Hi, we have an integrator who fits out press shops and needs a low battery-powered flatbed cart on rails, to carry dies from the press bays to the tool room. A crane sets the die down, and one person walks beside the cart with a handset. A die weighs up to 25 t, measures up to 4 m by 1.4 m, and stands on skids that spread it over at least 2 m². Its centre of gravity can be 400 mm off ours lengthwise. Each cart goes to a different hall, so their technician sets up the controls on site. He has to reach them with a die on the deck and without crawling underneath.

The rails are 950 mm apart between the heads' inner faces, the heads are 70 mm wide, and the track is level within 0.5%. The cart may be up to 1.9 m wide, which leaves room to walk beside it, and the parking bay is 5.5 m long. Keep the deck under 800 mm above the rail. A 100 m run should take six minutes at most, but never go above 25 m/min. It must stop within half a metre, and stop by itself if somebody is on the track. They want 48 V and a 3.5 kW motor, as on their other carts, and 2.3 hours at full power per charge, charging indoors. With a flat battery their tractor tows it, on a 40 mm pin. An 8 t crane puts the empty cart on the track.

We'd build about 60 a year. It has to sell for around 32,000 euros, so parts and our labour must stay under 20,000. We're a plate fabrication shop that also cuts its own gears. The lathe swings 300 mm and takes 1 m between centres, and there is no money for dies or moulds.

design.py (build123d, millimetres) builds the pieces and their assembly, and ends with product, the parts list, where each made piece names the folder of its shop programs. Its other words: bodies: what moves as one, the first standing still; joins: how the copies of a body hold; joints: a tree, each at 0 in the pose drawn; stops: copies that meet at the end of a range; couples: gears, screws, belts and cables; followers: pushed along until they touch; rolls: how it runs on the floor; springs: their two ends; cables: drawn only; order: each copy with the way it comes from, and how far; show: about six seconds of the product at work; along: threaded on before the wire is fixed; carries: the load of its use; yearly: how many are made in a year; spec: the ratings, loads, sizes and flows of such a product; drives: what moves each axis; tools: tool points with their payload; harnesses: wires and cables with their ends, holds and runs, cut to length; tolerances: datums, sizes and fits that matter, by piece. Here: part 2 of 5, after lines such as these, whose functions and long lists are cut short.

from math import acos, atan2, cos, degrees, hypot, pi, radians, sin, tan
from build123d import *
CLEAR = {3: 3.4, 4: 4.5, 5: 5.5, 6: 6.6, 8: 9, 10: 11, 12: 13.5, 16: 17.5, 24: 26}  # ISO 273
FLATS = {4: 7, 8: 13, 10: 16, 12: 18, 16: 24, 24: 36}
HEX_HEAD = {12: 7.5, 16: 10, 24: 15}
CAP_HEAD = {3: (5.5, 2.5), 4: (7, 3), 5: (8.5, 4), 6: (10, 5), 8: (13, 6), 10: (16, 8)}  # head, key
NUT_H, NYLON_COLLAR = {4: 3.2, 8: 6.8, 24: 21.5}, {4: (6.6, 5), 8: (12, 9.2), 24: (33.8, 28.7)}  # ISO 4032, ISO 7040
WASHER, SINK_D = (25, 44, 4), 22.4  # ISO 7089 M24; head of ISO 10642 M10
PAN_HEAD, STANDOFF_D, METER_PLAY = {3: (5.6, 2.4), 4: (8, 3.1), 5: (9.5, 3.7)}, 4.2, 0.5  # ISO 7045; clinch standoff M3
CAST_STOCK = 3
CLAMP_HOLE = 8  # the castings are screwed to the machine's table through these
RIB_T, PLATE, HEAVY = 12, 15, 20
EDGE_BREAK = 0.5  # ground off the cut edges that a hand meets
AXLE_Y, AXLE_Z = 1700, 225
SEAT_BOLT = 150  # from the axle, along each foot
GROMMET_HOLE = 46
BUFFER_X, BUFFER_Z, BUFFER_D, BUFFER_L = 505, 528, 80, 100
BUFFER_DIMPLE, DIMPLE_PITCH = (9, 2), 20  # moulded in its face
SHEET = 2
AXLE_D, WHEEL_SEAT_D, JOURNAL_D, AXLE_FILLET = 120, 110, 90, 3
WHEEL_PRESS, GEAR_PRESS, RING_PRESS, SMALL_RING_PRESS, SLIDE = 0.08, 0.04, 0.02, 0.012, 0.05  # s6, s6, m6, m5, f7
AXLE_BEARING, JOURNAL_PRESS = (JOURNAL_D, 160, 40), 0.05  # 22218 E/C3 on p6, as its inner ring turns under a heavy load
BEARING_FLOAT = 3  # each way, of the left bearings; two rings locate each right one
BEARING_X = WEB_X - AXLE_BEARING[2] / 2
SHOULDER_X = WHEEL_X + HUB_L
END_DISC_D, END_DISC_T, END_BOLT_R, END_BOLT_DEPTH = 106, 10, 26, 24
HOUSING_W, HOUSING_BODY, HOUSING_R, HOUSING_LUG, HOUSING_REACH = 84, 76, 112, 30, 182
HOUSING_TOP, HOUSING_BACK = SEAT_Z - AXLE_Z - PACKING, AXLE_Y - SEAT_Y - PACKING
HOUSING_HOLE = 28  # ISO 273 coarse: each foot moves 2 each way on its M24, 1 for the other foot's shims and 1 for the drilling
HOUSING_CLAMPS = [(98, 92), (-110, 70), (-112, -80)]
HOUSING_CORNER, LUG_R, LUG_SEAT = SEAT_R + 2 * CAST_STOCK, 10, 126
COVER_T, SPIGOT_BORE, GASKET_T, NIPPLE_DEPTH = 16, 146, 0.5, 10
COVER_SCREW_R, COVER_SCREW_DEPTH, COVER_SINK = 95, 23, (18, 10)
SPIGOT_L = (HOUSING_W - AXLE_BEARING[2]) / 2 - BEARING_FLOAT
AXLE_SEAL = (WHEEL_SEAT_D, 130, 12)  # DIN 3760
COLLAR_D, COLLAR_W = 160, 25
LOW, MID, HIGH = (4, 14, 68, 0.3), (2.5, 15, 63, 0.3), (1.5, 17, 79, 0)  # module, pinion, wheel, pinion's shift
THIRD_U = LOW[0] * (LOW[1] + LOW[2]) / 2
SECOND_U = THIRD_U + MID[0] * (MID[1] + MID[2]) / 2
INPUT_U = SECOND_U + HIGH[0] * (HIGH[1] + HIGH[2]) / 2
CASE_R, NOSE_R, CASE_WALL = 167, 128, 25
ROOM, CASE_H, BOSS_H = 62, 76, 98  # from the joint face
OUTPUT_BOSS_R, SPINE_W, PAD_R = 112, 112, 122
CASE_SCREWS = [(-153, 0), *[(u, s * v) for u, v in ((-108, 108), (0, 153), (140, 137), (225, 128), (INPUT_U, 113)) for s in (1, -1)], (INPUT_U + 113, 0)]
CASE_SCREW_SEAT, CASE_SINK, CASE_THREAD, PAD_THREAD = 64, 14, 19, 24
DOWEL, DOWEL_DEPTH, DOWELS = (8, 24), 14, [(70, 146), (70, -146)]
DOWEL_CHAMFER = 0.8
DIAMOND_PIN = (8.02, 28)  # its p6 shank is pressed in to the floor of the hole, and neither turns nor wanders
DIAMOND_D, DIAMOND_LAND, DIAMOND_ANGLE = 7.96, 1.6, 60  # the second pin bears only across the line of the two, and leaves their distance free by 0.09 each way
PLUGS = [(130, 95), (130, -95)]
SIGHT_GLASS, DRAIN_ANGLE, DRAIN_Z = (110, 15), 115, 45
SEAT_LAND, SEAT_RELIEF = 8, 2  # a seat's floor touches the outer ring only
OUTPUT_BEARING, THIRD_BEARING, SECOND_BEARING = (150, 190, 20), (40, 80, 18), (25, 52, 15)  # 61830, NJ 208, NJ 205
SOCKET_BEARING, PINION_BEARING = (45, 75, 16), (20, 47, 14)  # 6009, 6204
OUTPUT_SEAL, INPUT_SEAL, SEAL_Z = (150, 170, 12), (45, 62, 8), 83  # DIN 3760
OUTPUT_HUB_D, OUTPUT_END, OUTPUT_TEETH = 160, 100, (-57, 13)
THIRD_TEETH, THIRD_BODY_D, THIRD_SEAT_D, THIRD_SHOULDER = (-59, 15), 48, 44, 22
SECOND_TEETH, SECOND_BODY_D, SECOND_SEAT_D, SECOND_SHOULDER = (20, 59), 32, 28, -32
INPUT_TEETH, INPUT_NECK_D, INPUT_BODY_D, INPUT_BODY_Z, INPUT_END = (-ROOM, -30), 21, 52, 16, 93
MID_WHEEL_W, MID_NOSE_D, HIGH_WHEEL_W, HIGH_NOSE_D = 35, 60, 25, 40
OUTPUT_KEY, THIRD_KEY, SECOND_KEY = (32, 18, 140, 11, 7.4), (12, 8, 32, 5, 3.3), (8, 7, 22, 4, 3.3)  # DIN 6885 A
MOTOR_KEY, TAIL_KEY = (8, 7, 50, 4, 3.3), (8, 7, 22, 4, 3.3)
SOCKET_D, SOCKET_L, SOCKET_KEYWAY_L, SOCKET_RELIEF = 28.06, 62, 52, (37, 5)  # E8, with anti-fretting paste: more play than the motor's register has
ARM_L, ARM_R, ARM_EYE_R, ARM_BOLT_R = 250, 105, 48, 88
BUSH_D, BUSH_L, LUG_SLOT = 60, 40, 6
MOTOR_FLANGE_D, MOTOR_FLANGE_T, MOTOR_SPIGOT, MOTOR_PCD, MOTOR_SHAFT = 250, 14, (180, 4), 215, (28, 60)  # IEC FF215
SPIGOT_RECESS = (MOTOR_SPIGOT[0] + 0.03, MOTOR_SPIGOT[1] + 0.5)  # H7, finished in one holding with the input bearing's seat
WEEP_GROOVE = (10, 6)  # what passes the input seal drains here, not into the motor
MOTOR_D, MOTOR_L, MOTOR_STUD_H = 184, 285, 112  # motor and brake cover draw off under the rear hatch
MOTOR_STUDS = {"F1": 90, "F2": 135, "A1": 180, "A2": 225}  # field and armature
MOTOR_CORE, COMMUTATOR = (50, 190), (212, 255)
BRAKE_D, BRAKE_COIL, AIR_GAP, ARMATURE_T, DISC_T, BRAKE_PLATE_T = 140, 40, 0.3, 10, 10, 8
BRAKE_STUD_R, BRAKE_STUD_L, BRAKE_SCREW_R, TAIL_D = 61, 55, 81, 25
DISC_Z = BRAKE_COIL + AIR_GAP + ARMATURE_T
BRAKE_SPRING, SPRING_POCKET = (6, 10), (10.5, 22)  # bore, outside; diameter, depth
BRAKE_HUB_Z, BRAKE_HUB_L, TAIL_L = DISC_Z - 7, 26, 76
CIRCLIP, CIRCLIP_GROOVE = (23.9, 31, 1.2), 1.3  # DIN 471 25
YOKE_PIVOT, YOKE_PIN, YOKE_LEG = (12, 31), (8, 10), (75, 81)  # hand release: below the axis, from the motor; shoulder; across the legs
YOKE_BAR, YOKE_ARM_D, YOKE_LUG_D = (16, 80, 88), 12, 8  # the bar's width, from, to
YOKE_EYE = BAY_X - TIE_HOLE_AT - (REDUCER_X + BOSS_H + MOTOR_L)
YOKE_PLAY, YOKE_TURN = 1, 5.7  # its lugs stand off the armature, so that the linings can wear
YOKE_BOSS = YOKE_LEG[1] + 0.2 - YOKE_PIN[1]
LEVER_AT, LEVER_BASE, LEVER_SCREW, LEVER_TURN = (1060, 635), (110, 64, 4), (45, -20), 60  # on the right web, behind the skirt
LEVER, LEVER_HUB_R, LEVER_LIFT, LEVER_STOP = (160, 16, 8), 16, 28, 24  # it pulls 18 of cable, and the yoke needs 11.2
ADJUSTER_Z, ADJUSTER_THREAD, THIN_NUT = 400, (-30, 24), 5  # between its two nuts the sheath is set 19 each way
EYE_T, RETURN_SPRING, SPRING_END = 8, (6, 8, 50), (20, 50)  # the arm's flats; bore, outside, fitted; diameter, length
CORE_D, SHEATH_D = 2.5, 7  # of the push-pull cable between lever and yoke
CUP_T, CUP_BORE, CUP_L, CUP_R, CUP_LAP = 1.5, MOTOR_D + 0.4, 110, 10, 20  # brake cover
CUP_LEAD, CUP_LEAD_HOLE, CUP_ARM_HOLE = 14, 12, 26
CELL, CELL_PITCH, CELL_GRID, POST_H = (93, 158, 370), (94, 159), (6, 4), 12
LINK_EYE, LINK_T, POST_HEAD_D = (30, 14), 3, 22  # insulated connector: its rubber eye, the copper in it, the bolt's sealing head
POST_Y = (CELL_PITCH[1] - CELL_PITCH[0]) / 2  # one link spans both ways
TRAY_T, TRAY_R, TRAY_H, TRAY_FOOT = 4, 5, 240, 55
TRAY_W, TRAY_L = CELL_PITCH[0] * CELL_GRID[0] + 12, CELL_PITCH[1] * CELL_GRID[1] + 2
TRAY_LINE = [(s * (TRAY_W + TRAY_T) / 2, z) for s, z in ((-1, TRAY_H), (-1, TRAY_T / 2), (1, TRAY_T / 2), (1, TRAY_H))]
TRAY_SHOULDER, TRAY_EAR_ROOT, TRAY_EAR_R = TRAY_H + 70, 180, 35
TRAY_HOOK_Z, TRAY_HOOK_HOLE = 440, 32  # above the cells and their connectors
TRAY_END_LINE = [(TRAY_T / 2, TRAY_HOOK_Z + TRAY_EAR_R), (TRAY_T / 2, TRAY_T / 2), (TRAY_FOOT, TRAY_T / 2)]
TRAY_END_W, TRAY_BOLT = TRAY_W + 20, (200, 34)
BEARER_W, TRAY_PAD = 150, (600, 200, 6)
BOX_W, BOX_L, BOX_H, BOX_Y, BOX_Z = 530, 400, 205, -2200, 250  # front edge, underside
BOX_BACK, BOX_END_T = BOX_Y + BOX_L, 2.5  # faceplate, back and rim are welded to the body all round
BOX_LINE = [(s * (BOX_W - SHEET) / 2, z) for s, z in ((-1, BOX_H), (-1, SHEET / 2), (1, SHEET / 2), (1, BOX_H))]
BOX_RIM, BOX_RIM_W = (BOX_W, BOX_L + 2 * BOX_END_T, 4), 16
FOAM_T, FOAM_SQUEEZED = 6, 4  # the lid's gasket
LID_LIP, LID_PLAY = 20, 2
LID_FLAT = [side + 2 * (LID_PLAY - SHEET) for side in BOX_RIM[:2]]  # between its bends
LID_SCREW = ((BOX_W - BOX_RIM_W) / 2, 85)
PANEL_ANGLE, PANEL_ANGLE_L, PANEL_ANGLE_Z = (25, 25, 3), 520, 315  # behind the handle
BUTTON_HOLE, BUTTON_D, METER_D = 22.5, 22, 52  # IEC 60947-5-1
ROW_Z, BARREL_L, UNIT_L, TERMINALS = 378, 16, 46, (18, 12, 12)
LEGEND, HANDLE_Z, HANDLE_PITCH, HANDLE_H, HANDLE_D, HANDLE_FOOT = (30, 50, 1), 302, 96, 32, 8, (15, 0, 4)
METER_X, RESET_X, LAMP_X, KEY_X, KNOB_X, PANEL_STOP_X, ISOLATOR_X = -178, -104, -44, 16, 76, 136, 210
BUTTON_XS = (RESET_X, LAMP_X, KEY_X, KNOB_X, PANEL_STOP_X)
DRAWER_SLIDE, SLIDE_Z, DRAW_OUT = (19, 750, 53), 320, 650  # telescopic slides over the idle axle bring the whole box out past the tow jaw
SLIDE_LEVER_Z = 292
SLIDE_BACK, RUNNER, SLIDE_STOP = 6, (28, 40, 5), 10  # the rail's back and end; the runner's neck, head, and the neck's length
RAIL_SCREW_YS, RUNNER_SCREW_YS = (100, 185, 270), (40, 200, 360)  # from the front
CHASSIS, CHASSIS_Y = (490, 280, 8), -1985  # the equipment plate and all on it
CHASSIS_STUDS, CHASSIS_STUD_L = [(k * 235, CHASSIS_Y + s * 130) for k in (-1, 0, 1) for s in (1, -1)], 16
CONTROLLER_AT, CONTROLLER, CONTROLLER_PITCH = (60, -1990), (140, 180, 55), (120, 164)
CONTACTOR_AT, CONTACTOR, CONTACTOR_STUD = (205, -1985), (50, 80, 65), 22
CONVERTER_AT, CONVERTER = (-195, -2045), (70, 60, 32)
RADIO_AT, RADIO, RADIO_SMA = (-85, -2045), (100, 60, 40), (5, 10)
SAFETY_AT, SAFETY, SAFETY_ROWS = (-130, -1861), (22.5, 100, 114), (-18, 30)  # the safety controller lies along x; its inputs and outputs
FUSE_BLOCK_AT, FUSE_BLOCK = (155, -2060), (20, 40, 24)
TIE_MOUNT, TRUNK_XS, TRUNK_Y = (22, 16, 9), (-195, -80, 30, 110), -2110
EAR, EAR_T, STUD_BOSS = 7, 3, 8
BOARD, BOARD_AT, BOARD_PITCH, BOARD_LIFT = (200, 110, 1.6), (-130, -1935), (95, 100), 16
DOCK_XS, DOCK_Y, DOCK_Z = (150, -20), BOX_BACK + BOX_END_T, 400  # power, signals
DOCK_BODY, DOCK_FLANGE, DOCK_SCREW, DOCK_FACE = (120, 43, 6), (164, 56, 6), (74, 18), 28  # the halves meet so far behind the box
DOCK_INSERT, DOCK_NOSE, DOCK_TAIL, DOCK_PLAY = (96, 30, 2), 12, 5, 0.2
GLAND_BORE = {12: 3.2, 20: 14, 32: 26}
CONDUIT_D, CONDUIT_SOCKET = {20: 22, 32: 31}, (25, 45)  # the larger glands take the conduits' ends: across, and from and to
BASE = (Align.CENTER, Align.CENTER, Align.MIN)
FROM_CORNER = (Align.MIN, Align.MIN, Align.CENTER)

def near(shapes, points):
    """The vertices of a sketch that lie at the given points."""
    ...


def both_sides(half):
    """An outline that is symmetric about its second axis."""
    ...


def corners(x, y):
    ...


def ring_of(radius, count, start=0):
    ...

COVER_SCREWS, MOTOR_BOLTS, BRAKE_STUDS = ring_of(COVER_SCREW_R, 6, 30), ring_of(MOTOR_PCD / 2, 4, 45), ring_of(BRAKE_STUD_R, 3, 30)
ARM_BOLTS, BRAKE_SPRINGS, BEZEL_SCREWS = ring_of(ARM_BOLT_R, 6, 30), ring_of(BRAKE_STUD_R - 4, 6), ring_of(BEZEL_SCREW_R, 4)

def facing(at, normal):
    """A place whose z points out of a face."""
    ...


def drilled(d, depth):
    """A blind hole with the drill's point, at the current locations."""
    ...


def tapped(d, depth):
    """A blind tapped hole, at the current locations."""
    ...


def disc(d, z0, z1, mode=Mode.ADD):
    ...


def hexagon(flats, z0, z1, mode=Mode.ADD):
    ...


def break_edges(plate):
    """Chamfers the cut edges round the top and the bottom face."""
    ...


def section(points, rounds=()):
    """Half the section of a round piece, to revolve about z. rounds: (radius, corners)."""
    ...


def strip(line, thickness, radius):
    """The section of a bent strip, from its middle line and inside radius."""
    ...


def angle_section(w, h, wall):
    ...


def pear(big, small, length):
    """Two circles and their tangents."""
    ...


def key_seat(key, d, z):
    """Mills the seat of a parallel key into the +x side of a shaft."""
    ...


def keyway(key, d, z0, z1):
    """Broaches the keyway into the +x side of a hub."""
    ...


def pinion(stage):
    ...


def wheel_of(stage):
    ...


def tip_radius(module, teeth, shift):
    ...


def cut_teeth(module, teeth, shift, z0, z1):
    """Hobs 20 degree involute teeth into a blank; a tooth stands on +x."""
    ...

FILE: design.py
def housing_casting():
    """The angular bearing box: a ring with a foot above it and a foot toward the cart's middle. It parts at z = 0."""
    top, back, lug = HOUSING_TOP + CAST_STOCK, -HOUSING_BACK - CAST_STOCK, HOUSING_LUG + 2 * CAST_STOCK
    roots = [(HOUSING_R + 1, top - lug), (back + lug, -HOUSING_R - 1)]
    heel = (HOUSING_R + 1, -HOUSING_R - 1)
    high = HOUSING_W / 2 + CAST_STOCK
    with BuildPart() as casting:
        with BuildSketch() as outline:
            Polygon((back, top), (back, -HOUSING_REACH), (back + lug, -HOUSING_REACH), roots[1], heel, roots[0], (HOUSING_REACH, top - lug),
                    (HOUSING_REACH, top), align=None)
            fillet(near(outline.vertices(), [heel]), HOUSING_R + 1)
            fillet(near(outline.vertices(), roots), LUG_R)
            chamfer(near(outline.vertices(), [(back, top)]), HOUSING_CORNER)
        extrude(amount=HOUSING_BODY / 2, taper=1)
        Cone(HOUSING_R - 1.5, HOUSING_R - 2.5, high, align=BASE)
        mirror(about=Plane.XY)
    return casting.part


def make_bearing_box():
    with BuildPart() as box:
        add(housing_casting())
        with Locations((-HOUSING_BACK, HOUSING_TOP)):  # milled feet and faces
            Box(2 * HOUSING_REACH, 2 * HOUSING_REACH, HOUSING_W, align=(Align.MIN, Align.MAX, Align.CENTER), mode=Mode.INTERSECT)
        with BuildSketch():  # milled seats for the bolts' heads
            with Locations((HOUSING_REACH, HOUSING_TOP - HOUSING_LUG - LUG_R), Pos(HOUSING_LUG - HOUSING_BACK + LUG_R, -HOUSING_REACH) * Rot(0, 0, 90)):
                SlotCenterToCenter(2 * (HOUSING_REACH - LUG_SEAT), 2 * LUG_R)
        extrude(amount=HOUSING_W, both=True, mode=Mode.SUBTRACT)
        with Locations(*HOUSING_CLAMPS):
            Hole(CLAMP_HOLE / 2)
        with Locations((0, 0, HOUSING_W / 2), facing((0, 0, -HOUSING_W / 2), (0, 0, -1))):
            CounterSinkHole(AXLE_BEARING[1] / 2, AXLE_BEARING[1] / 2 + 1, counter_sink_angle=90)
        with Locations(*[facing((x, y, s * HOUSING_W / 2), (0, 0, s)) for x, y in COVER_SCREWS for s in (1, -1)]):
            tapped(10, COVER_SCREW_DEPTH)
        with Locations(facing((SEAT_BOLT, HOUSING_TOP, 0), (0, 1, 0)), facing((-HOUSING_BACK, -SEAT_BOLT, 0), (-1, 0, 0))):
            Hole(HOUSING_HOLE / 2, HOUSING_LUG)
        with Locations(facing((HOUSING_R + 1, 0, 0), (1, 0, 0))):  # M10 x 1, open to the bearing's grease groove
            Hole(10 / 2, NIPPLE_DEPTH)
            Hole(9 / 2, HOUSING_R / 2)
    return box.part


SPIGOT_R = (AXLE_BEARING[1] - 0.1) / 2
OUTER_COVER = [(0, BEARING_FLOAT), (SPIGOT_BORE / 2, BEARING_FLOAT, 1), (SPIGOT_BORE / 2, -SPIGOT_L), (SPIGOT_R, -SPIGOT_L, 1), (SPIGOT_R, 0),
               (HOUSING_R, 0), (HOUSING_R, COVER_T, 2), (0, COVER_T)]
INNER_COVER = [(AXLE_SEAL[0] / 2 + 2, COVER_T), (AXLE_SEAL[0] / 2 + 2, AXLE_SEAL[2]), (AXLE_SEAL[1] / 2, AXLE_SEAL[2]), (AXLE_SEAL[1] / 2, -2, 1),
               (SPIGOT_BORE / 2, -2), *OUTER_COVER[2:7]]
SPACER = [(JOURNAL_D / 2 + 0.08, 0, AXLE_FILLET), (AXLE_SEAL[0] / 2, 0, 1), (AXLE_SEAL[0] / 2, BEARING_X - SHOULDER_X, 2),
          (JOURNAL_D / 2 + 0.08, BEARING_X - SHOULDER_X, 0.5)]
END_DISC = [(0, 0), (END_DISC_D / 2, 0, 0.5), (END_DISC_D / 2, END_DISC_T, 1), (0, END_DISC_T)]
COLLAR = [(AXLE_D / 2, 0, 1), (COLLAR_D / 2, 0, 1), (COLLAR_D / 2, COLLAR_W, 1), (AXLE_D / 2, COLLAR_W, 1)]


def bearing_cover(outline):
    with BuildPart() as cover:
        revolve(section(outline), Axis.Z)
        with Locations(*[(x, y, COVER_T) for x, y in COVER_SCREWS]):
            CounterBoreHole(CLEAR[10] / 2, COVER_SINK[0] / 2, COVER_SINK[1])
    return cover.part


def make_outer_cover():
    return bearing_cover(OUTER_COVER)


def make_inner_cover():
    return bearing_cover(INNER_COVER)


def make_cover_gasket():  # its thickness is the located bearing's end play
    with BuildPart() as gasket:
        with BuildSketch():
            Circle(HOUSING_R - 2)
            Circle(AXLE_BEARING[1] / 2 + 0.5, mode=Mode.SUBTRACT)
            with Locations(*COVER_SCREWS):
                Circle(CLEAR[10] / 2, mode=Mode.SUBTRACT)
        extrude(amount=GASKET_T / 2, both=True)
    return gasket.part


def make_locating_ring():  # between a cover's spigot and the outer ring
    with BuildPart() as ring:
        Cylinder(AXLE_BEARING[1] / 2 - 0.25, BEARING_FLOAT)
        Hole(SPIGOT_BORE / 2)
    return ring.part


def make_bearing_spacer():  # the lip seal runs on it
    with BuildPart() as spacer:
        revolve(section(SPACER), Axis.Z)
    return spacer.part


def make_axle_end_plate():  # in place of a lock nut, as the axle is too long for the lathe
    with BuildPart() as plate:
        revolve(section(END_DISC), Axis.Z)
        with Locations(*ring_of(END_BOLT_R, 3)):
            Hole(CLEAR[12] / 2)
    return plate.part


def make_set_collar():
    with BuildPart() as collar:
        revolve(section(COLLAR), Axis.Z)
        with Locations(facing((COLLAR_D / 2, 0, COLLAR_W / 2), (1, 0, 0))):
            Hole(10 / 2, COLLAR_D / 4)
    return collar.part


# ================================================================ reducer: z along the axle from the joint face, x toward the motor
def case_casting():
    """One pattern gives both halves. It parts at the inner face of the side wall."""
    with BuildPart() as casting:
        outline = Pos(0, 0, ROOM) * pear(CASE_R, NOSE_R, INPUT_U)
        extrude(outline, CASE_H - ROOM, dir=(0, 0, 1), taper=1)
        fillet(casting.edges().group_by(Axis.Z)[-1], 3)
        extrude(outline, -ROOM - CAST_STOCK, taper=1)
        room = Pos(0, 0, -CAST_STOCK) * pear(CASE_R - CASE_WALL + 1, NOSE_R - CASE_WALL + 1, INPUT_U)
        extrude(room, ROOM + CAST_STOCK, taper=1, mode=Mode.SUBTRACT)
        floor = casting.faces().filter_by(Plane.XY).filter_by_position(Axis.Z, ROOM - 1, ROOM + 1)
        fillet(floor.edges(), 4)
        with BuildSketch(Plane.XY.offset(CASE_H)) as bosses:
            Circle(OUTPUT_BOSS_R)
            Rectangle(INPUT_U, SPINE_W, align=(Align.MIN, Align.CENTER))
            with Locations((INPUT_U, 0)):
                Circle(PAD_R)
            fillet([v for v in bosses.vertices() if abs(v.Y) > 1], 12)
        extrude(amount=BOSS_H + CAST_STOCK - CASE_H, taper=1)
        wall = casting.faces().filter_by(Plane.XY).filter_by_position(Axis.Z, CASE_H - 1, CASE_H + 1)[0]
        fillet(wall.inner_wires()[0].edges(), 2.5)
        with Locations((0, 0, ROOM)):
            Cone(OUTPUT_SEAL[1] / 2 - CAST_STOCK - 1.5, OUTPUT_SEAL[1] / 2 - CAST_STOCK, BOSS_H + CAST_STOCK - ROOM, align=BASE, mode=Mode.SUBTRACT)
    return casting.part


def case_half(input_bearing):
    """What both halves share: faces, bearing seats, dowel holes and oil plugs."""
    with BuildPart() as half:
        add(case_casting())
        split(bisect_by=Plane.XY, keep=Keep.TOP)
        split(bisect_by=Plane.XY.offset(BOSS_H), keep=Keep.BOTTOM)
        for u, (_, outside, width) in case_seats(input_bearing):
            with Locations((u, 0)):
                disc(outside, ROOM, ROOM + width, Mode.SUBTRACT)
                if u:
                    disc(outside - SEAT_LAND, ROOM, ROOM + width + SEAT_RELIEF, Mode.SUBTRACT)
            with Locations((u, 0, ROOM)):
                Cone(outside / 2 + 1, outside / 2, 1, align=BASE, mode=Mode.SUBTRACT)
        with Locations((0, 0, BOSS_H)):
            CounterSinkHole(OUTPUT_SEAL[1] / 2, OUTPUT_SEAL[1] / 2 + 1, counter_sink_angle=90)
        with Locations(*[facing((u, v, 0), (0, 0, -1)) for u, v in DOWELS]):
            drilled(DOWEL[0], DOWEL_DEPTH)
        with Locations(*[(u, v, CASE_H) for u, v in PLUGS]):
            Hole(16 / 2)  # M16 x 1.5
    return half.part


def case_seats(input_bearing):
    return [(0, OUTPUT_BEARING), (THIRD_U, THIRD_BEARING), (SECOND_U, SECOND_BEARING), (INPUT_U, input_bearing)]


DRAIN = Rot(0, 0, DRAIN_ANGLE) * facing((CASE_R, 0, DRAIN_Z), (1, 0, 0))


def make_motor_case_half():
    with BuildPart() as half:
        add(case_half(SOCKET_BEARING))
        with Locations((INPUT_U, 0, BOSS_H)):
            CounterBoreHole(INPUT_SEAL[1] / 2, SPIGOT_RECESS[0] / 2, SPIGOT_RECESS[1])
            Box(WEEP_GROOVE[0], NOSE_R, WEEP_GROOVE[1], align=(Align.CENTER, Align.MIN, Align.MAX), mode=Mode.SUBTRACT)
            with Locations(*MOTOR_BOLTS):
                tapped(12, PAD_THREAD)
        with Locations(*[facing((u, v, 0), (0, 0, -1)) for u, v in CASE_SCREWS]):
            tapped(8, CASE_THREAD)
        with Locations((*SIGHT_GLASS, BOSS_H), DRAIN):
            Hole(16 / 2, BOSS_H - ROOM)  # M16 x 1.5
    return half.part


def make_arm_case_half():
    with BuildPart() as half:
        add(case_half(PINION_BEARING))
        with Locations((INPUT_U, 0, BOSS_H)), Locations(*ARM_BOLTS):
            tapped(12, PAD_THREAD)
        with Locations(*CASE_SCREWS):
            Hole(CLEAR[8] / 2)
            disc(CASE_SINK, CASE_SCREW_SEAT, BOSS_H, Mode.SUBTRACT)
    return half.part


def make_case_gasket():  # seals the joint and gives the shafts their end float
    with BuildPart() as gasket:
        with BuildSketch():
            add(pear(CASE_R - 2, NOSE_R - 2, INPUT_U))
            add(pear(CASE_R - CASE_WALL + 1, NOSE_R - CASE_WALL + 1, INPUT_U), mode=Mode.SUBTRACT)
            with Locations(*CASE_SCREWS, *DOWELS):
                Circle(CLEAR[8] / 2, mode=Mode.SUBTRACT)
        extrude(amount=GASKET_T / 2, both=True)
    return gasket.part


def journal(bearing):
    return (bearing[0] + (RING_PRESS if bearing[0] > 30 else SMALL_RING_PRESS)) / 2


OUTPUT_TIP, THIRD_TIP, SECOND_TIP, INPUT_TIP = (tip_radius(*g) for g in (wheel_of(LOW), pinion(LOW), pinion(MID), pinion(HIGH)))
OUTPUT_GEAR = [(AXLE_D / 2, -OUTPUT_END, 1), (journal(OUTPUT_BEARING), -OUTPUT_END, 2), (journal(OUTPUT_BEARING), -ROOM), (OUTPUT_HUB_D / 2, -ROOM),
               (OUTPUT_HUB_D / 2, OUTPUT_TEETH[0]), (OUTPUT_TIP, OUTPUT_TEETH[0], 1), (OUTPUT_TIP, OUTPUT_TEETH[1], 1), (OUTPUT_HUB_D / 2, OUTPUT_TEETH[1], 2),
               (OUTPUT_HUB_D / 2, ROOM), (journal(OUTPUT_BEARING), ROOM), (journal(OUTPUT_BEARING), OUTPUT_END, 2), (AXLE_D / 2, OUTPUT_END, AXLE_FILLET)]
THIRD_END, SECOND_END, PINION_END = (ROOM + b[2] for b in (THIRD_BEARING, SECOND_BEARING, PINION_BEARING))
THIRD_SHAFT = [(0, -THIRD_END), (journal(THIRD_BEARING), -THIRD_END, 1), (journal(THIRD_BEARING), -ROOM), (THIRD_BODY_D / 2, -ROOM),
               (THIRD_BODY_D / 2, THIRD_TEETH[0]), (THIRD_TIP, THIRD_TEETH[0], 1), (THIRD_TIP, THIRD_TEETH[1], 1), (THIRD_BODY_D / 2, THIRD_TEETH[1]),
               (THIRD_BODY_D / 2, THIRD_SHOULDER), ((THIRD_SEAT_D + GEAR_PRESS) / 2, THIRD_SHOULDER), ((THIRD_SEAT_D + GEAR_PRESS) / 2, ROOM - 1, 0.5),
               (journal(THIRD_BEARING), ROOM - 1), (journal(THIRD_BEARING), THIRD_END, 1), (0, THIRD_END)]
SECOND_SHAFT = [(0, -SECOND_END), (journal(SECOND_BEARING), -SECOND_END, 1), (journal(SECOND_BEARING), 1 - ROOM), ((SECOND_SEAT_D + GEAR_PRESS) / 2, 1 - ROOM, 0.5),
                ((SECOND_SEAT_D + GEAR_PRESS) / 2, SECOND_SHOULDER), (SECOND_BODY_D / 2, SECOND_SHOULDER), (SECOND_BODY_D / 2, SECOND_TEETH[0]),
                (SECOND_TIP, SECOND_TEETH[0], 0.5), (SECOND_TIP, SECOND_TEETH[1], 0.5), (SECOND_BODY_D / 2, SECOND_TEETH[1]), (SECOND_BODY_D / 2, ROOM),
                (journal(SECOND_BEARING), ROOM), (journal(SECOND_BEARING), SECOND_END, 1), (0, SECOND_END)]
SOCKET_FLOOR, RELIEF_TOP = INPUT_END - SOCKET_L, INPUT_END - SOCKET_KEYWAY_L
INPUT_SHAFT = [(0, -PINION_END), (journal(PINION_BEARING), -PINION_END, 1), (journal(PINION_BEARING), -ROOM), (INPUT_TIP, INPUT_TEETH[0], 0.5),
               (INPUT_TIP, INPUT_TEETH[1]),
               (INPUT_NECK_D / 2, INPUT_TEETH[1]), (INPUT_NECK_D / 2, INPUT_BODY_Z), (INPUT_BODY_D / 2, INPUT_BODY_Z, 2), (INPUT_BODY_D / 2, ROOM),
               (journal(SOCKET_BEARING), ROOM), (journal(SOCKET_BEARING), INPUT_END, 1), (SOCKET_D / 2, INPUT_END, 1), (SOCKET_D / 2, SOCKET_FLOOR),
               (0, SOCKET_FLOOR)]


def gear_blank(gear, bore, width, nose_d, length):
    """A wheel from its shaft's shoulder to the bearing that its nose meets."""
    tip = tip_radius(*gear)
    return [(bore / 2, 0, 0.5), (tip, 0, 0.5), (tip, width, 0.5), (nose_d / 2, width), (nose_d / 2, length, 0.5), (bore / 2, length, 0.5)]


MID_HUB_L, HIGH_HUB_L = ROOM - THIRD_SHOULDER, ROOM + SECOND_SHOULDER
MID_WHEEL = gear_blank(wheel_of(MID), THIRD_SEAT_D, MID_WHEEL_W, MID_NOSE_D, MID_HUB_L)
HIGH_WHEEL = gear_blank(wheel_of(HIGH), SECOND_SEAT_D, HIGH_WHEEL_W, HIGH_NOSE_D, HIGH_HUB_L)
THIRD_KEY_Z, SECOND_KEY_Z = ROOM - MID_HUB_L / 2, HIGH_HUB_L / 2 - ROOM


def make_output_gear():  # the last wheel is its own hollow shaft
    with BuildPart() as gear:
        revolve(section(OUTPUT_GEAR), Axis.Z)
        cut_teeth(*wheel_of(LOW), *OUTPUT_TEETH)
        keyway(OUTPUT_KEY, AXLE_D, -OUTPUT_END, OUTPUT_END)
    return gear.part


def make_third_shaft():
    with BuildPart() as shaft:
        revolve(section(THIRD_SHAFT), Axis.Z)
        cut_teeth(*pinion(LOW), *THIRD_TEETH)
        key_seat(THIRD_KEY, THIRD_SEAT_D, THIRD_KEY_Z)
    return shaft.part


def make_second_shaft():
    with BuildPart() as shaft:
        revolve(section(SECOND_SHAFT), Axis.Z)
        cut_teeth(*pinion(MID), *SECOND_TEETH)
        key_seat(SECOND_KEY, SECOND_SEAT_D, SECOND_KEY_Z)
    return shaft.part


def make_input_shaft():  # its socket takes the IEC shaft end 28 x 60 with its key 8 x 7 x 50
    with BuildPart() as shaft:
        revolve(section(INPUT_SHAFT), Axis.Z)
        cut_teeth(*pinion(HIGH), *INPUT_TEETH)
        disc(SOCKET_RELIEF[0], RELIEF_TOP - SOCKET_RELIEF[1], RELIEF_TOP, Mode.SUBTRACT)  # the broach runs out here
        keyway(MOTOR_KEY, MOTOR_SHAFT[0], RELIEF_TOP, INPUT_END)
    return shaft.part


def make_second_gear():
    with BuildPart() as gear:
        revolve(section(MID_WHEEL), Axis.Z)
        cut_teeth(*wheel_of(MID), 0, MID_WHEEL_W)
        keyway(THIRD_KEY, THIRD_SEAT_D, 0, MID_HUB_L)
    return gear.part


def make_first_gear():
    with BuildPart() as gear:
        revolve(section(HIGH_WHEEL), Axis.Z)
        cut_teeth(*wheel_of(HIGH), 0, HIGH_WHEEL_W)
        keyway(SECOND_KEY, SECOND_SEAT_D, 0, HIGH_HUB_L)
    return gear.part


def make_torque_arm():
    with BuildPart() as arm:
        with BuildSketch():
            add(pear(ARM_R, ARM_EYE_R, ARM_L))
            with Locations(*ARM_BOLTS):
                Circle(CLEAR[12] / 2, mode=Mode.SUBTRACT)
        extrude(amount=PLATE / 2, both=True)
        with Locations((ARM_L, 0, PLATE / 2)):
            CounterSinkHole(BUSH_D / 2, BUSH_D / 2 + 1, counter_sink_angle=90)
    return arm.part


def make_brake_cover():
    inside, outside = CUP_BORE / 2, CUP_BORE / 2 + CUP_T
    with BuildPart() as cover:
        outline = [(0, -CUP_T), (outside, -CUP_T), (outside, CUP_L), (inside, CUP_L), (inside, 0), (0, 0)]
        revolve(section(outline, [(CUP_R + CUP_T, [outline[1]]), (CUP_R, [outline[4]])]), Axis.Z)
        with Locations(*[facing((x, y, CUP_L - CUP_LAP / 2), (x, y, 0)) for x, y in ring_of(outside, 3, 60)]):
            Hole(CLEAR[4] / 2, 2 * CUP_T)
        with Locations(facing((outside, 0, CUP_L - CUP_LAP - CUP_LEAD), (1, 0, 0))):
            Hole(CUP_LEAD_HOLE / 2, 2 * CUP_T)
        Hole(CUP_ARM_HOLE / 2)
    return cover.part


# ================================================================ battery and control box
def make_battery_tray():
    with BuildPart() as tray:
        extrude(strip(TRAY_LINE, TRAY_T, TRAY_R), TRAY_L / 2, both=True)
    return tray.part


def make_tray_end():
    """Its ear takes the crane's hook, to lift the battery as one."""
    top = [(TRAY_EAR_R, TRAY_END_LINE[0][1])]
    with BuildPart() as end:
        extrude(strip(TRAY_END_LINE, TRAY_T, TRAY_R), TRAY_END_W / 2, both=True)
        with BuildSketch(Plane.ZY) as outline:
            Polygon(*both_sides([(TRAY_END_W / 2, 0), (TRAY_END_W / 2, TRAY_SHOULDER), (TRAY_EAR_ROOT, TRAY_SHOULDER), *top]), align=None)
            fillet(near(outline.vertices(), both_sides(top)), TRAY_EAR_R)
            with Locations((0, TRAY_HOOK_Z)):
                Circle(TRAY_HOOK_HOLE / 2, mode=Mode.SUBTRACT)
        extrude(amount=TRAY_FOOT, both=True, mode=Mode.INTERSECT)
        with Locations(*[facing((TRAY_BOLT[1], TRAY_T, s * TRAY_BOLT[0]), (0, 1, 0)) for s in (1, -1)]):
            Hole(CLEAR[12] / 2)
    return end.part


def make_tray_pad():  # packs the cells, clear of the tray's bends
    with BuildPart() as pad:
        Box(*TRAY_PAD)
    return pad.part


def make_box_body():
    """z runs forward from the box's middle."""
    with BuildPart() as body:
        extrude(strip(BOX_LINE, SHEET, SHEET), BOX_L / 2, both=True)
        with Locations(*[facing((x, 0, BOX_Y + BOX_L / 2 - y), (0, 1, 0)) for x, y in CHASSIS_STUDS]):
            Hole(4 / 2, SHEET)
        with Locations(*[facing((0, SLIDE_Z - BOX_Z, BOX_L / 2 - y), (1, 0, 0)) for y in RUNNER_SCREW_YS]):
            Hole(CLEAR[5] / 2)
    return body.part


def box_end(holes):
    """Closes the body at one end. holes: diameter, x, z."""
    with BuildPart() as plate:
        with BuildSketch() as outline:
            Rectangle(BOX_W, BOX_H, align=(Align.CENTER, Align.MIN))
            fillet(outline.vertices().group_by(Axis.Y)[0], 2 * SHEET)
            for d, x, z in holes:
                with Locations((x, z - BOX_Z)):
                    Circle(d / 2, mode=Mode.SUBTRACT)
        extrude(amount=BOX_END_T / 2, both=True)
    return plate.part

def make_box_back():
    with BuildPart() as back:
        add(box_end([(CLEAR[4], x + dx, DOCK_Z + dz) for x in DOCK_XS for dx, dz in corners(*DOCK_SCREW)]))
        with BuildSketch():
            with Locations(*[(x, DOCK_Z - BOX_Z) for x in DOCK_XS]):
                RectangleRounded(DOCK_INSERT[0] + 2, DOCK_INSERT[1] + 2, DOCK_INSERT[2])
        extrude(amount=BOX_END_T, both=True, mode=Mode.SUBTRACT)
    return back.part


def rim_frame(thickness, hole):
    with BuildPart() as frame:
        with BuildSketch():
            Rectangle(*BOX_RIM[:2])
            RectangleRounded(*[side - 2 * BOX_RIM_W for side in BOX_RIM[:2]], 5, mode=Mode.SUBTRACT)
            with Locations(*corners(*LID_SCREW)):
                Circle(hole / 2, mode=Mode.SUBTRACT)
        extrude(amount=thickness / 2, both=True)
    return frame.part


def make_box_rim():  # tapped M4
    return rim_frame(BOX_RIM[2], 4)


def make_lid_gasket():  # closed-cell EPDM foam
    return rim_frame(FOAM_T, CLEAR[4])


def make_box_lid():
    """A pan whose four lips hang over the rim; its underside lies on z = 0."""
    with BuildPart() as lid:
        for plane, (span, length) in ((Plane.XZ, LID_FLAT), (Plane.YZ, LID_FLAT[::-1])):
            lip = span / 2 + 1.5 * SHEET
            extrude(plane * strip(both_sides([(lip, -LID_LIP), (lip, SHEET / 2)]), SHEET, SHEET), length / 2, both=True)
        chamfer(lid.edges().group_by(Axis.Z)[0], EDGE_BREAK)
        with Locations(*corners(*LID_SCREW)):
            Hole(CLEAR[4] / 2)
    return lid.part


def make_faceplate():
    with BuildPart() as plate:
        add(box_end([*[(BUTTON_HOLE, x, ROW_Z) for x in (*BUTTON_XS, ISOLATOR_X)], (METER_D + METER_PLAY, METER_X, ROW_Z),
                     *[(CLEAR[4], s * HANDLE_PITCH / 2, HANDLE_Z) for s in (1, -1)]]))
        break_edges(plate)
    return plate.part


def make_panel_stiffener():
    with BuildPart() as stiffener:
        extrude(angle_section(*PANEL_ANGLE), PANEL_ANGLE_L / 2, both=True)
    return stiffener.part


def ears(at, size):
    """The two screws of a module, before and behind it."""
    return [(at[0], at[1] + s * (size[1] / 2 + EAR)) for s in (1, -1)]


MODULE_SCREWS = [*[(CONTROLLER_AT[0] + x, CONTROLLER_AT[1] + y) for x, y in corners(CONTROLLER_PITCH[0] / 2, CONTROLLER_PITCH[1] / 2)],
                 *ears(CONTACTOR_AT, CONTACTOR), *ears(CONVERTER_AT, CONVERTER), *ears(RADIO_AT, RADIO), *ears(FUSE_BLOCK_AT, FUSE_BLOCK),
                 *[(SAFETY_AT[0] + y, SAFETY_AT[1]) for _, y in ears((0, 0), SAFETY)], *[(x, TRUNK_Y) for x in TRUNK_XS]]
BOARD_HOLES = [(i * BOARD_PITCH[0], j * BOARD_PITCH[1] / 2) for i in (-1, 0, 1) for j in (1, -1)]
BOARD_SCREWS = [(BOARD_AT[0] + x, BOARD_AT[1] + y) for x, y in BOARD_HOLES]


def make_equipment_plate():
    """It spreads the controller's heat over the box's floor, on which it lies; both joints have heat paste."""
    with BuildPart() as plate:
        with BuildSketch():
            RectangleRounded(*CHASSIS[:2], 5)
            with Locations(*[(x, y - CHASSIS_Y) for x, y in CHASSIS_STUDS]):
                Circle(CLEAR[4] / 2, mode=Mode.SUBTRACT)
            with Locations(*[(x, y - CHASSIS_Y) for x, y in BOARD_SCREWS]):
                Circle(STANDOFF_D / 2, mode=Mode.SUBTRACT)
        extrude(amount=CHASSIS[2] / 2, both=True)
        with Locations(*[(x, y - CHASSIS_Y) for x, y in MODULE_SCREWS]):
            Hole(4 / 2)
    return plate.part


def make_relay_board():
    with BuildPart() as board:
        with BuildSketch():
            Rectangle(*BOARD[:2])
            with Locations(*BOARD_HOLES):
                Circle(3.2 / 2, mode=Mode.SUBTRACT)
        extrude(amount=BOARD[2])
    return board.part


# ================================================================ standard parts
def make_hex_bolt(d, length):  # ISO 4017
    with BuildPart() as bolt:
        hexagon(FLATS[d], 0, HEX_HEAD[d])
        revolve(section([(0, 0), (FLATS[d] * 0.6, 0), (FLATS[d] * 0.6, HEX_HEAD[d], FLATS[d] * 0.11), (0, HEX_HEAD[d])]), Axis.Z, mode=Mode.INTERSECT)
        disc(d, -length, 0)
    return bolt.part


def make_cap_screw(d, length):  # ISO 4762
    with BuildPart() as screw:
        disc(CAP_HEAD[d][0], 0, d)
        disc(d, -length, 0)
        hexagon(CAP_HEAD[d][1], 0.45 * d, d, Mode.SUBTRACT)
    return screw.part


def make_pan_screw(length, d=4):  # ISO 7045
    head, high = PAN_HEAD[d]
    with BuildPart() as screw:
        revolve(section([(0, -length), (d / 2, -length), (d / 2, 0), (head / 2, 0), (head / 2, high, head / 5), (0, high)]), Axis.Z)
        with Locations((0, 0, high)):
            Box(d, 0.8, 3.6, mode=Mode.SUBTRACT)
            Box(0.8, d, 3.6, mode=Mode.SUBTRACT)
    return screw.part


def make_hatch_screw():  # ISO 10642 M10x35
    with BuildPart() as screw:
        revolve(section([(0, -35), (5, -35), (5, 5 - SINK_D / 2), (SINK_D / 2, 0), (0, 0)]), Axis.Z)
        hexagon(6, -4.4, 0, Mode.SUBTRACT)
    return screw.part


def make_set_screw(d, length):  # ISO 4026
    with BuildPart() as screw:
        disc(d, -length, 0)
        hexagon(d / 2, -d / 2, 0, Mode.SUBTRACT)
    return screw.part


def make_nut(d):  # ISO 4032
    return make_lock_nut(d, FLATS[d], NUT_H[d])


def make_nylon_nut(d):  # ISO 10511
    with BuildPart() as nut:
        add(make_nut(d))
        disc(NYLON_COLLAR[d][0], NUT_H[d], NYLON_COLLAR[d][1])
        chamfer(nut.edges().sort_by(Axis.Z)[-1], d / 10)
        Hole(d / 2)
    return nut.part


def make_lock_nut(d, flats, high):
    with BuildPart() as nut:
        hexagon(flats, 0, high)
        Hole(d / 2)
    return nut.part


def make_ring(bore, outside, high):
    """Washers, standoffs and coil springs."""  # spring washers are drawn pressed flat, without their split
    with BuildPart() as ring:
        disc(outside, 0, high)
        Hole(bore / 2)
    return ring.part


def make_clinch_stud():  # its head lies flush in the sheet
    with BuildPart() as stud:
        disc(4, 0, CHASSIS_STUD_L)
    return stud.part


def slide_channel(play, length):
    """The runner's section, out from the box's wall and back from its front."""
    neck, head, step = RUNNER
    with BuildPart() as channel:
        Box(step + play, length, neck - 2 * play, align=FROM_CORNER)
        with Locations((step + play, 0)):
            Box(DRAWER_SLIDE[0] - SLIDE_BACK - step - 2 * play, length, head - 2 * play, align=FROM_CORNER)
    return channel.part


RUNNER_L = DRAWER_SLIDE[1] - SLIDE_BACK
OUT_STOP = (DRAWER_SLIDE[0] / 2, RUNNER_L - SLIDE_STOP - DRAW_OUT)


def make_slide_rail():  # drawn in one with its middle member and balls
    with BuildPart() as rail:
        with Locations((SHEET, 0)):
            Box(DRAWER_SLIDE[0] - SHEET, *DRAWER_SLIDE[1:], align=FROM_CORNER)
        add(slide_channel(0, RUNNER_L), mode=Mode.SUBTRACT)
        with Locations(OUT_STOP):
            Box(SLIDE_BACK, SLIDE_STOP, SLIDE_STOP - 1, align=(Align.MIN, Align.MAX, Align.CENTER))
        with Locations(*[facing((DRAWER_SLIDE[0], y, 0), (1, 0, 0)) for y in RAIL_SCREW_YS]):
            Hole(5 / 2, SLIDE_BACK)
    return rail.part


def make_slide_runner():
    with BuildPart() as runner:
        add(slide_channel(0.1, RUNNER_L))
        with Locations((OUT_STOP[0] - 0.5, OUT_STOP[1] - 2 * SLIDE_STOP)):  # the groove's end meets the rail's stop
            Box(SLIDE_BACK, DRAW_OUT + 2 * SLIDE_STOP, SLIDE_STOP, align=FROM_CORNER, mode=Mode.SUBTRACT)
        with Locations(*[facing((0, y, 0), (-1, 0, 0)) for y in RUNNER_SCREW_YS]):
            Hole(5 / 2, 8)
    return runner.part


def make_slide_lever():  # pressed down, it frees the left slide's lock at either end; the lock is not drawn
    with BuildPart() as lever:
        with Locations((0, 0, SLIDE_Z - SLIDE_LEVER_Z)):
            Box(16, 20, 26, align=(Align.MIN, Align.MAX, Align.CENTER))
        fillet(lever.edges().filter_by(Axis.X).group_by(Axis.Y)[0], 10)
    return lever.part


def make_dowel(d, length):  # ISO 2338
    with BuildPart() as dowel:
        disc(d, 0, length)
        chamfer(dowel.edges().filter_by(GeomType.CIRCLE), DOWEL_CHAMFER)
    return dowel.part


def make_diamond_pin():  # its head is relieved as in DIN 6321 C
    slope = tan(radians(DIAMOND_ANGLE / 2))
    tip = (DIAMOND_D + DIAMOND_LAND / slope) / 2
    with BuildSketch() as head:
        Circle(DIAMOND_D / 2)
        Polygon((tip, 0), (0, tip * slope), (-tip, 0), (0, -tip * slope), align=None, mode=Mode.INTERSECT)
    with BuildPart() as pin:
        add(make_dowel(*DIAMOND_PIN))
        with BuildSketch(Plane.XY.offset(DOWEL_DEPTH)):
            Circle(DOWEL[0])
            add(head.sketch, mode=Mode.SUBTRACT)
        extrude(amount=DIAMOND_PIN[1], mode=Mode.SUBTRACT)
    return pin.part


def make_key(key):
    """DIN 6885 A, along z, its underside at x = 0."""
    with BuildPart() as parallel:
        with BuildSketch(Plane.YZ):
            SlotOverall(key[2], key[0], rotation=90)
        extrude(amount=key[1])
    return parallel.part


def make_inner_ring(bearing):
    # Balls or rollers and their cage are drawn as one band on this ring
    bore, outside, width = bearing
    r, depth = bore / 2, (outside - bore) / 2
    with BuildPart() as ring:
        revolve(section([(r, 0, 1), (r + 0.25 * depth, 0), (r + 0.25 * depth, 0.2 * width), (r + 0.85 * depth, 0.2 * width, 0.1 * depth),
                         (r + 0.85 * depth, 0.8 * width, 0.1 * depth),
                         (r + 0.25 * depth, 0.8 * width), (r + 0.25 * depth, width), (r, width, 1)]), Axis.Z)
    return ring.part


def make_outer_ring(bearing):
    bore, outside, width = bearing
    r, depth = bore / 2 + 0.04, (outside - bore) / 2
    with BuildPart() as ring:
        revolve(section([(r + 0.75 * depth, 0), (outside / 2, 0, 1), (outside / 2, width, 1), (r + 0.75 * depth, width), (r + 0.75 * depth, 0.8 * width),
                         (r + 0.85 * depth, 0.8 * width - 0.1 * depth), (r + 0.85 * depth, 0.2 * width + 0.1 * depth), (r + 0.75 * depth, 0.2 * width)]), Axis.Z)
    return ring.part


def make_lip_seal(seal):
    # DIN 3760 A, open toward z = 0; drawn as fitted, without its oversize and garter spring
    r, outside, width = seal[0] / 2, seal[1] / 2, seal[2]
    with BuildPart() as lip:
        revolve(section([(outside, 0), (outside, width, 0.8), (r + 1.5, width), (r, 3), (r, 2), (r + 2.5, 2), (r + 3, width - 2), (outside - 2, width - 2),
                         (outside - 2, 0)]), Axis.Z)
    return lip.part


def make_grease_nipple():  # DIN 71412 A, M10 x 1
    with BuildPart() as nipple:
        revolve(section([(0, -6), (5, -6), (5, 0), (4, 4), (2.4, 8), (3.25, 10), (2, 12), (0, 12)]), Axis.Z)
        hexagon(11, 0, 4)
    return nipple.part


def make_oil_plug():  # DIN 906, M16 x 1.5
    with BuildPart() as plug:
        disc(16, -12, 0)
        hexagon(8, -6, 0, Mode.SUBTRACT)
    return plug.part


def make_breather():
    with BuildPart() as breather:
        disc(16, -12, 0)
        hexagon(17, 0, 9)
        disc(10, 9, 14)
        disc(20, 14, 24)
    return breather.part


def make_sight_glass():
    with BuildPart() as glass:
        disc(16, -9, 0)
        hexagon(21, 0, 7)
        disc(12, 5, 7, Mode.SUBTRACT)
    return glass.part


def make_buffer():
    r = BUFFER_D / 2
    grooves = [(r - deep, k * BUFFER_L / 3 + dz) for k in (1, 2) for deep, dz in ((0, -3), (3, -1), (3, 1), (0, 3))]
    with BuildPart() as buffer:
        revolve(section([(0, -HEAVY), (8, -HEAVY), (8, 0), (r, 0), *grooves, (r, BUFFER_L), (0, BUFFER_L)], [(6, [(r, BUFFER_L)])]), Axis.Z)
        with Locations((0, 0, BUFFER_L)), Locations((0, 0), *ring_of(DIMPLE_PITCH, 6)):
            Hole(BUFFER_DIMPLE[0] / 2, BUFFER_DIMPLE[1])
    return buffer.part


def make_rubber_bush():
    with BuildPart() as bush:
        disc(BUSH_D + 0.05, -14, 14)
        disc(36, -BUSH_L / 2, BUSH_L / 2)
        Hole(24.2 / 2)
    return bush.part


def make_grommet(hole=GROMMET_HOLE, plate=HEAVY, wall=6):
    r, lip, half = hole / 2, wall / 2, plate / 2
    side = [(r, half), (r + lip, half), (r + lip, half + lip + 1, lip / 2), (r - wall, half + lip + 1, lip / 2)]
    with BuildPart() as grommet:
        revolve(section([*[(x, -z, *edge) for x, z, *edge in reversed(side)], *side]), Axis.Z)
    return grommet.part


def make_tie_mount():
    with BuildPart() as mount:
        Box(*TIE_MOUNT, align=BASE)
        with Locations((0, 0, TIE_MOUNT[2])):
            CounterBoreHole(CLEAR[4] / 2, 9 / 2, TIE_MOUNT[2] - EAR_T)
    return mount.part


def make_gland(size):  # drawn without its rubber insert
    with BuildPart() as gland:
        disc(size, -10, 10)
        hexagon(size + 4, 0, 5)
        hexagon(size + 4, 10, 22)
        if size in CONDUIT_D:
            disc(CONDUIT_D[size] + 5, 22, CONDUIT_SOCKET[1])
            disc(CONDUIT_D[size], *CONDUIT_SOCKET, Mode.SUBTRACT)
        else:
            with Locations((0, 0, 22)):
                Cone(size / 2 + 1.5, size / 2 - 1, 4, align=BASE)
        Hole(GLAND_BORE[size] / 2)
    return gland.part


# ================================================================ motor and brake, bought
def power_stud():
    """An M8 terminal with its nut, at the current locations; the lug lies on the boss."""
    disc(20, 0, STUD_BOSS)
    disc(8, STUD_BOSS, STUD_BOSS + 14)
    disc(14, STUD_BOSS + 4, STUD_BOSS + 11)


def make_motor_stator():
    r = MOTOR_D / 2
    with BuildPart() as stator:
        revolve(section([(17.55, -MOTOR_SPIGOT[1]), (MOTOR_SPIGOT[0] / 2, -MOTOR_SPIGOT[1], 1), (MOTOR_SPIGOT[0] / 2, 0), (MOTOR_FLANGE_D / 2, 0),
                         (MOTOR_FLANGE_D / 2, MOTOR_FLANGE_T, 2),
                         (r, MOTOR_FLANGE_T), (r, MOTOR_L, 1), (15.05, MOTOR_L), (15.05, MOTOR_L - 22), (r - 12, MOTOR_L - 22), (r - 12, 22), (17.55, 22)]), Axis.Z)
        with BuildSketch(Plane.XY.offset(MOTOR_CORE[0])):  # four poles, drawn in one with their field coils
            Circle(r - 11)
            Circle(57, mode=Mode.SUBTRACT)
            Rectangle(MOTOR_D, 24, mode=Mode.SUBTRACT)
            Rectangle(24, MOTOR_D, mode=Mode.SUBTRACT)
        extrude(amount=MOTOR_CORE[1] - MOTOR_CORE[0])
        with Locations((0, 0, sum(COMMUTATOR) / 2)), PolarLocations(61.2, 4, 45):  # brush holders
            Box(42, 16, 32)
        with Locations((0, -r, (MOTOR_STUDS["F1"] + MOTOR_STUDS["A2"]) / 2)):
            Box(50, 2 * (MOTOR_STUD_H - STUD_BOSS - r), 180)
        with Locations(*[facing((0, STUD_BOSS - MOTOR_STUD_H, z), (0, -1, 0)) for z in MOTOR_STUDS.values()]):
            power_stud()
        with Locations(*MOTOR_BOLTS):
            Hole(CLEAR[12] / 2, MOTOR_FLANGE_T)
        with Locations(*[(x, y, MOTOR_L) for x, y in ring_of(BRAKE_SCREW_R, 3, 90)]):
            Hole(6 / 2, 14)
        with Locations(*[facing((x, y, MOTOR_L - CUP_LAP / 2), (x, y, 0)) for x, y in ring_of(r, 3, 60)]):
            Hole(4 / 2, 9)
    return stator.part


def make_motor_rotor():
    """Shaft with its keys, armature and commutator. The brake's hub lies between the tail's shoulder and a circlip."""
    r, hub, tail = MOTOR_SHAFT[0] / 2, MOTOR_L + BRAKE_HUB_Z, MOTOR_L + TAIL_L
    groove = [(d / 2, hub + BRAKE_HUB_L + z) for d, z in ((TAIL_D, 0), (CIRCLIP[0], 0), (CIRCLIP[0], CIRCLIP_GROOVE), (TAIL_D, CIRCLIP_GROOVE))]
    with BuildPart() as rotor:
        revolve(section([(0, -MOTOR_SHAFT[1]), (r, -MOTOR_SHAFT[1], 1), (r, 0), (17.5, 0), (17.5, 22.1), (22, 22.1), (22, 30), (50, 30, 8),
                         (50, MOTOR_CORE[0]), (56, MOTOR_CORE[0]), (56, MOTOR_CORE[1]), (50, MOTOR_CORE[1]),
                         (50, COMMUTATOR[0], 6), (40, COMMUTATOR[0]), (40, COMMUTATOR[1]), (20, COMMUTATOR[1]),
                         (20, MOTOR_L - 22.1), (15, MOTOR_L - 22.1), (15, hub), (TAIL_D / 2, hub), *groove, (TAIL_D / 2, tail, 1), (0, tail)]), Axis.Z)
        for key, d, z in ((MOTOR_KEY, MOTOR_SHAFT[0], -MOTOR_SHAFT[1] / 2), (TAIL_KEY, TAIL_D, hub + BRAKE_HUB_L / 2)):
            with Locations((d / 2 - key[3], 0, z)):
                add(make_key(key))
    return rotor.part


def make_circlip():  # DIN 471
    with BuildPart() as clip:
        with BuildSketch():
            Circle(CIRCLIP[1] / 2)
            with Locations((-CIRCLIP[1] / 2 + 1, 0)):  # lugs for the pliers
                RectangleRounded(5, 13, 2)
                Rectangle(8, 3, mode=Mode.SUBTRACT)
                with GridLocations(0, 8, 1, 2):
                    Circle(1, mode=Mode.SUBTRACT)
            Circle(CIRCLIP[0] / 2, mode=Mode.SUBTRACT)
        extrude(amount=CIRCLIP[2])
    return clip.part


# The brake is drawn applied; its three adjusting nuts set the air gap. To tow a dead cart, the lever behind the right skirt is
# pulled down: the yoke presses the armature back, and leaves its switch, which locks the drive out until the lever is stowed and the
# return spring has put the yoke back. The cable's spring end gives only once the brake is lifted, and takes the stroke that is left over.
def make_brake_magnet():
    with BuildPart() as magnet:
        disc(MOTOR_D - 6, 0, 6)
        disc(BRAKE_D, 0, BRAKE_COIL)
        with Locations(*[facing((s * YOKE_BOSS, *YOKE_PIVOT), (s, 0, 0)) for s in (1, -1)]):
            disc(YOKE_BAR[0], -10, 0)
            Hole(6 / 2, 13)
        with Locations((YOKE_LEG[1], YOKE_PIVOT[0] + YOKE_BAR[0] / 2, BRAKE_COIL)):  # release switch, on whose plunger the yoke rests
            Box(6, 2, 5, align=(Align.MAX, Align.MIN, Align.MAX))
            with Locations((0, 2)):
                Box(22, 10, 28, align=(Align.MAX, Align.MIN, Align.MAX))
        Hole(50 / 2)
        with Locations(*[(x, y, BRAKE_COIL) for x, y in BRAKE_SPRINGS]):
            Hole(SPRING_POCKET[0] / 2, SPRING_POCKET[1])
        with Locations(*ring_of(BRAKE_SCREW_R, 3, 90)):
            Hole(CLEAR[6] / 2)
        with Locations(*[(x, y, BRAKE_COIL) for x, y in BRAKE_STUDS]):
            Hole(8 / 2, 18)
    return magnet.part


def make_release_yoke():
    (drop, pivot), half = YOKE_PIVOT, YOKE_BAR[0] / 2
    with BuildPart() as yoke:
        with BuildSketch(Plane.YZ):
            Polygon((-half, pivot - half), (drop + half, pivot - half), (drop + half, BRAKE_COIL + 5), (half, DISC_Z + DISC_T), (half, YOKE_BAR[2]),
                    (-half, YOKE_BAR[2]), align=None)
            with Locations(YOKE_PIVOT):
                Circle(YOKE_PIN[0] / 2 + 0.05, mode=Mode.SUBTRACT)
        extrude(amount=YOKE_LEG[1], both=True)
        Box(2 * YOKE_LEG[0], BRAKE_D, YOKE_BAR[1], align=BASE, mode=Mode.SUBTRACT)
        with Locations(*[facing((s * YOKE_LEG[0], 0, DISC_Z + YOKE_PLAY + YOKE_LUG_D / 2), (-s, 0, 0)) for s in (1, -1)]):
            disc(YOKE_LUG_D, 0, 13)
        Hole(10 / 2)
    return yoke.part


def make_release_arm():
    """It screws into the yoke through the brake's cover."""
    with BuildPart() as arm:
        disc(10, *YOKE_BAR[1:])
        disc(YOKE_ARM_D, YOKE_BAR[2], YOKE_EYE + 8)
        with Locations(*[facing((0, s * EYE_T / 2, YOKE_EYE), (0, s, 0)) for s in (1, -1)]):
            Box(2 * YOKE_ARM_D, 2 * YOKE_ARM_D, EYE_T, align=BASE, mode=Mode.SUBTRACT)
            Hole(6 / 2)
    return arm.part


def make_spring_end():  # the cable's nipple bears on a preloaded spring inside it, which is not drawn
    with BuildPart() as capsule:
        disc(SPRING_END[0], 0, SPRING_END[1])
        disc(6, -EYE_T, 0)
        Hole(CORE_D / 2 + 0.25)
    return capsule.part


def make_yoke_pin():  # ISO 7379
    with BuildPart() as pin:
        disc(6, -11, 0)
        disc(YOKE_PIN[0], 0, YOKE_PIN[1])
        disc(13, YOKE_PIN[1], YOKE_PIN[1] + 5.5)
        hexagon(4, YOKE_PIN[1] + 2, YOKE_PIN[1] + 5.5, Mode.SUBTRACT)
    return pin.part


def make_cable_adjuster():
    """The sheath's threaded end, z = 0 on its tab. Its sleeve seats and guides the return spring."""
    seat = AXLE_Z + EYE_T / 2 + RETURN_SPRING[2] - ADJUSTER_Z
    with BuildPart() as adjuster:
        disc(10, *ADJUSTER_THREAD)
        disc(RETURN_SPRING[1], seat, 0)
        disc(RETURN_SPRING[0] - 0.8, seat - RETURN_SPRING[2] / 2, 0)
        Hole(CORE_D / 2 + 0.5)
    return adjuster.part


LEVER_CORE = (LEVER_HUB_R + CORE_D / 2, LEVER_LIFT + LEVER[2] / 2)  # where the cable leaves the lever's hub


def make_lever_base():
    top = LEVER_LIFT + LEVER[2] + 0.2
    with BuildPart() as base:
        with BuildSketch():
            RectangleRounded(*LEVER_BASE[:2], 8)
            with Locations(*both_sides([LEVER_SCREW])):
                Circle(CLEAR[6] / 2, mode=Mode.SUBTRACT)
        extrude(amount=LEVER_BASE[2])
        disc(2 * LEVER_HUB_R, 0, LEVER_LIFT)
        disc(10, LEVER_LIFT, top)
        disc(LEVER[1], top, top + 3)
        with Locations(*[Rot(0, 0, turn) * Pos(-LEVER_STOP, s * (LEVER[1] / 2 + 4)) for turn, s in ((0, 1), (LEVER_TURN, -1))]):  # stops
            disc(8, 0, top)
        with Locations((LEVER_BASE[0] / 2, LEVER_CORE[0])):  # takes the sheath
            Box(10, 16, top + 3, align=(Align.MAX, Align.CENTER, Align.MIN))
        with Locations(facing((LEVER_BASE[0] / 2, *LEVER_CORE), (1, 0, 0))):
            Hole(CORE_D / 2 + 1, 10)
    return base.part


def make_release_lever():
    with BuildPart() as lever:
        disc(2 * LEVER_HUB_R, 0, LEVER[2])
        Box(*LEVER, align=(Align.MAX, Align.CENTER, Align.MIN))
        with Locations(facing((-LEVER[0], 0, LEVER[2] / 2), (1, 0, 0))):  # grip
            disc(20, 0, 95)
        Hole(10.1 / 2)
    return lever.part


def make_brake_armature():
    with BuildPart() as armature:
        disc(BRAKE_D, 0, ARMATURE_T)
        Hole(54 / 2)
        with PolarLocations(BRAKE_STUD_R + 6, 3, 30):
            Box(20.4, 8.4, 3 * ARMATURE_T, mode=Mode.SUBTRACT)
    return armature.part


def spline(play):
    with BuildSketch() as teeth:
        Circle(20 + play)
        with PolarLocations(20, 16):
            Rectangle(5 + 2 * play, 4 + 2 * play)
    return teeth.sketch


def make_brake_disc():
    with BuildPart() as friction:
        disc(104, 0, DISC_T)
        extrude(spline(0.05), DISC_T, mode=Mode.SUBTRACT)
    return friction.part


def make_brake_hub():
    with BuildPart() as hub:
        extrude(spline(0), BRAKE_HUB_L)
        Hole(TAIL_D / 2)
        keyway(TAIL_KEY, TAIL_D, 0, BRAKE_HUB_L)
    return hub.part


def make_brake_plate():
    with BuildPart() as plate:
        disc(BRAKE_D + 6, 0, BRAKE_PLATE_T)
        Hole(56 / 2)
        with Locations(*BRAKE_STUDS):
            Hole(CLEAR[8] / 2)
    return plate.part


def make_brake_stud():
    with BuildPart() as stud:
        disc(8, -BRAKE_STUD_L, 0)
    return stud.part


# ================================================================ electric units, bought
def make_cell():
    with BuildPart() as cell:
        Box(*CELL, align=BASE)
        with Locations((0, POST_Y, CELL[2]), (0, -POST_Y, CELL[2])):
            disc(26, 0, POST_H)
            disc(10, POST_H - 20, POST_H, Mode.SUBTRACT)
        with Locations((25, 0, CELL[2])):  # safety valve
            disc(28, 0, 10)
    return cell.part


def make_cell_link():
    """Flexible cable with an eye at each end, moulded in rubber all over."""
    with BuildPart() as link:
        with Locations((0, 0, LINK_EYE[1] / 2)):
            Cylinder(LINK_EYE[1] / 2 - 1, CELL_PITCH[0], rotation=(0, 90, 0))
        with GridLocations(CELL_PITCH[0], 0, 2, 1):
            disc(LINK_EYE[0], 0, LINK_EYE[1])
            disc(POST_HEAD_D, LINK_T, LINK_EYE[1], Mode.SUBTRACT)
            Hole(CLEAR[10] / 2)
    return link.part


def make_post_bolt():
    """Its plastic head seals in the connector's eye."""
    collar = LINK_EYE[1] - LINK_T
    with BuildPart() as bolt:
        disc(10, -20, 0)
        disc(POST_HEAD_D, 0, collar)
        hexagon(18, collar, collar + 8)
    return bolt.part
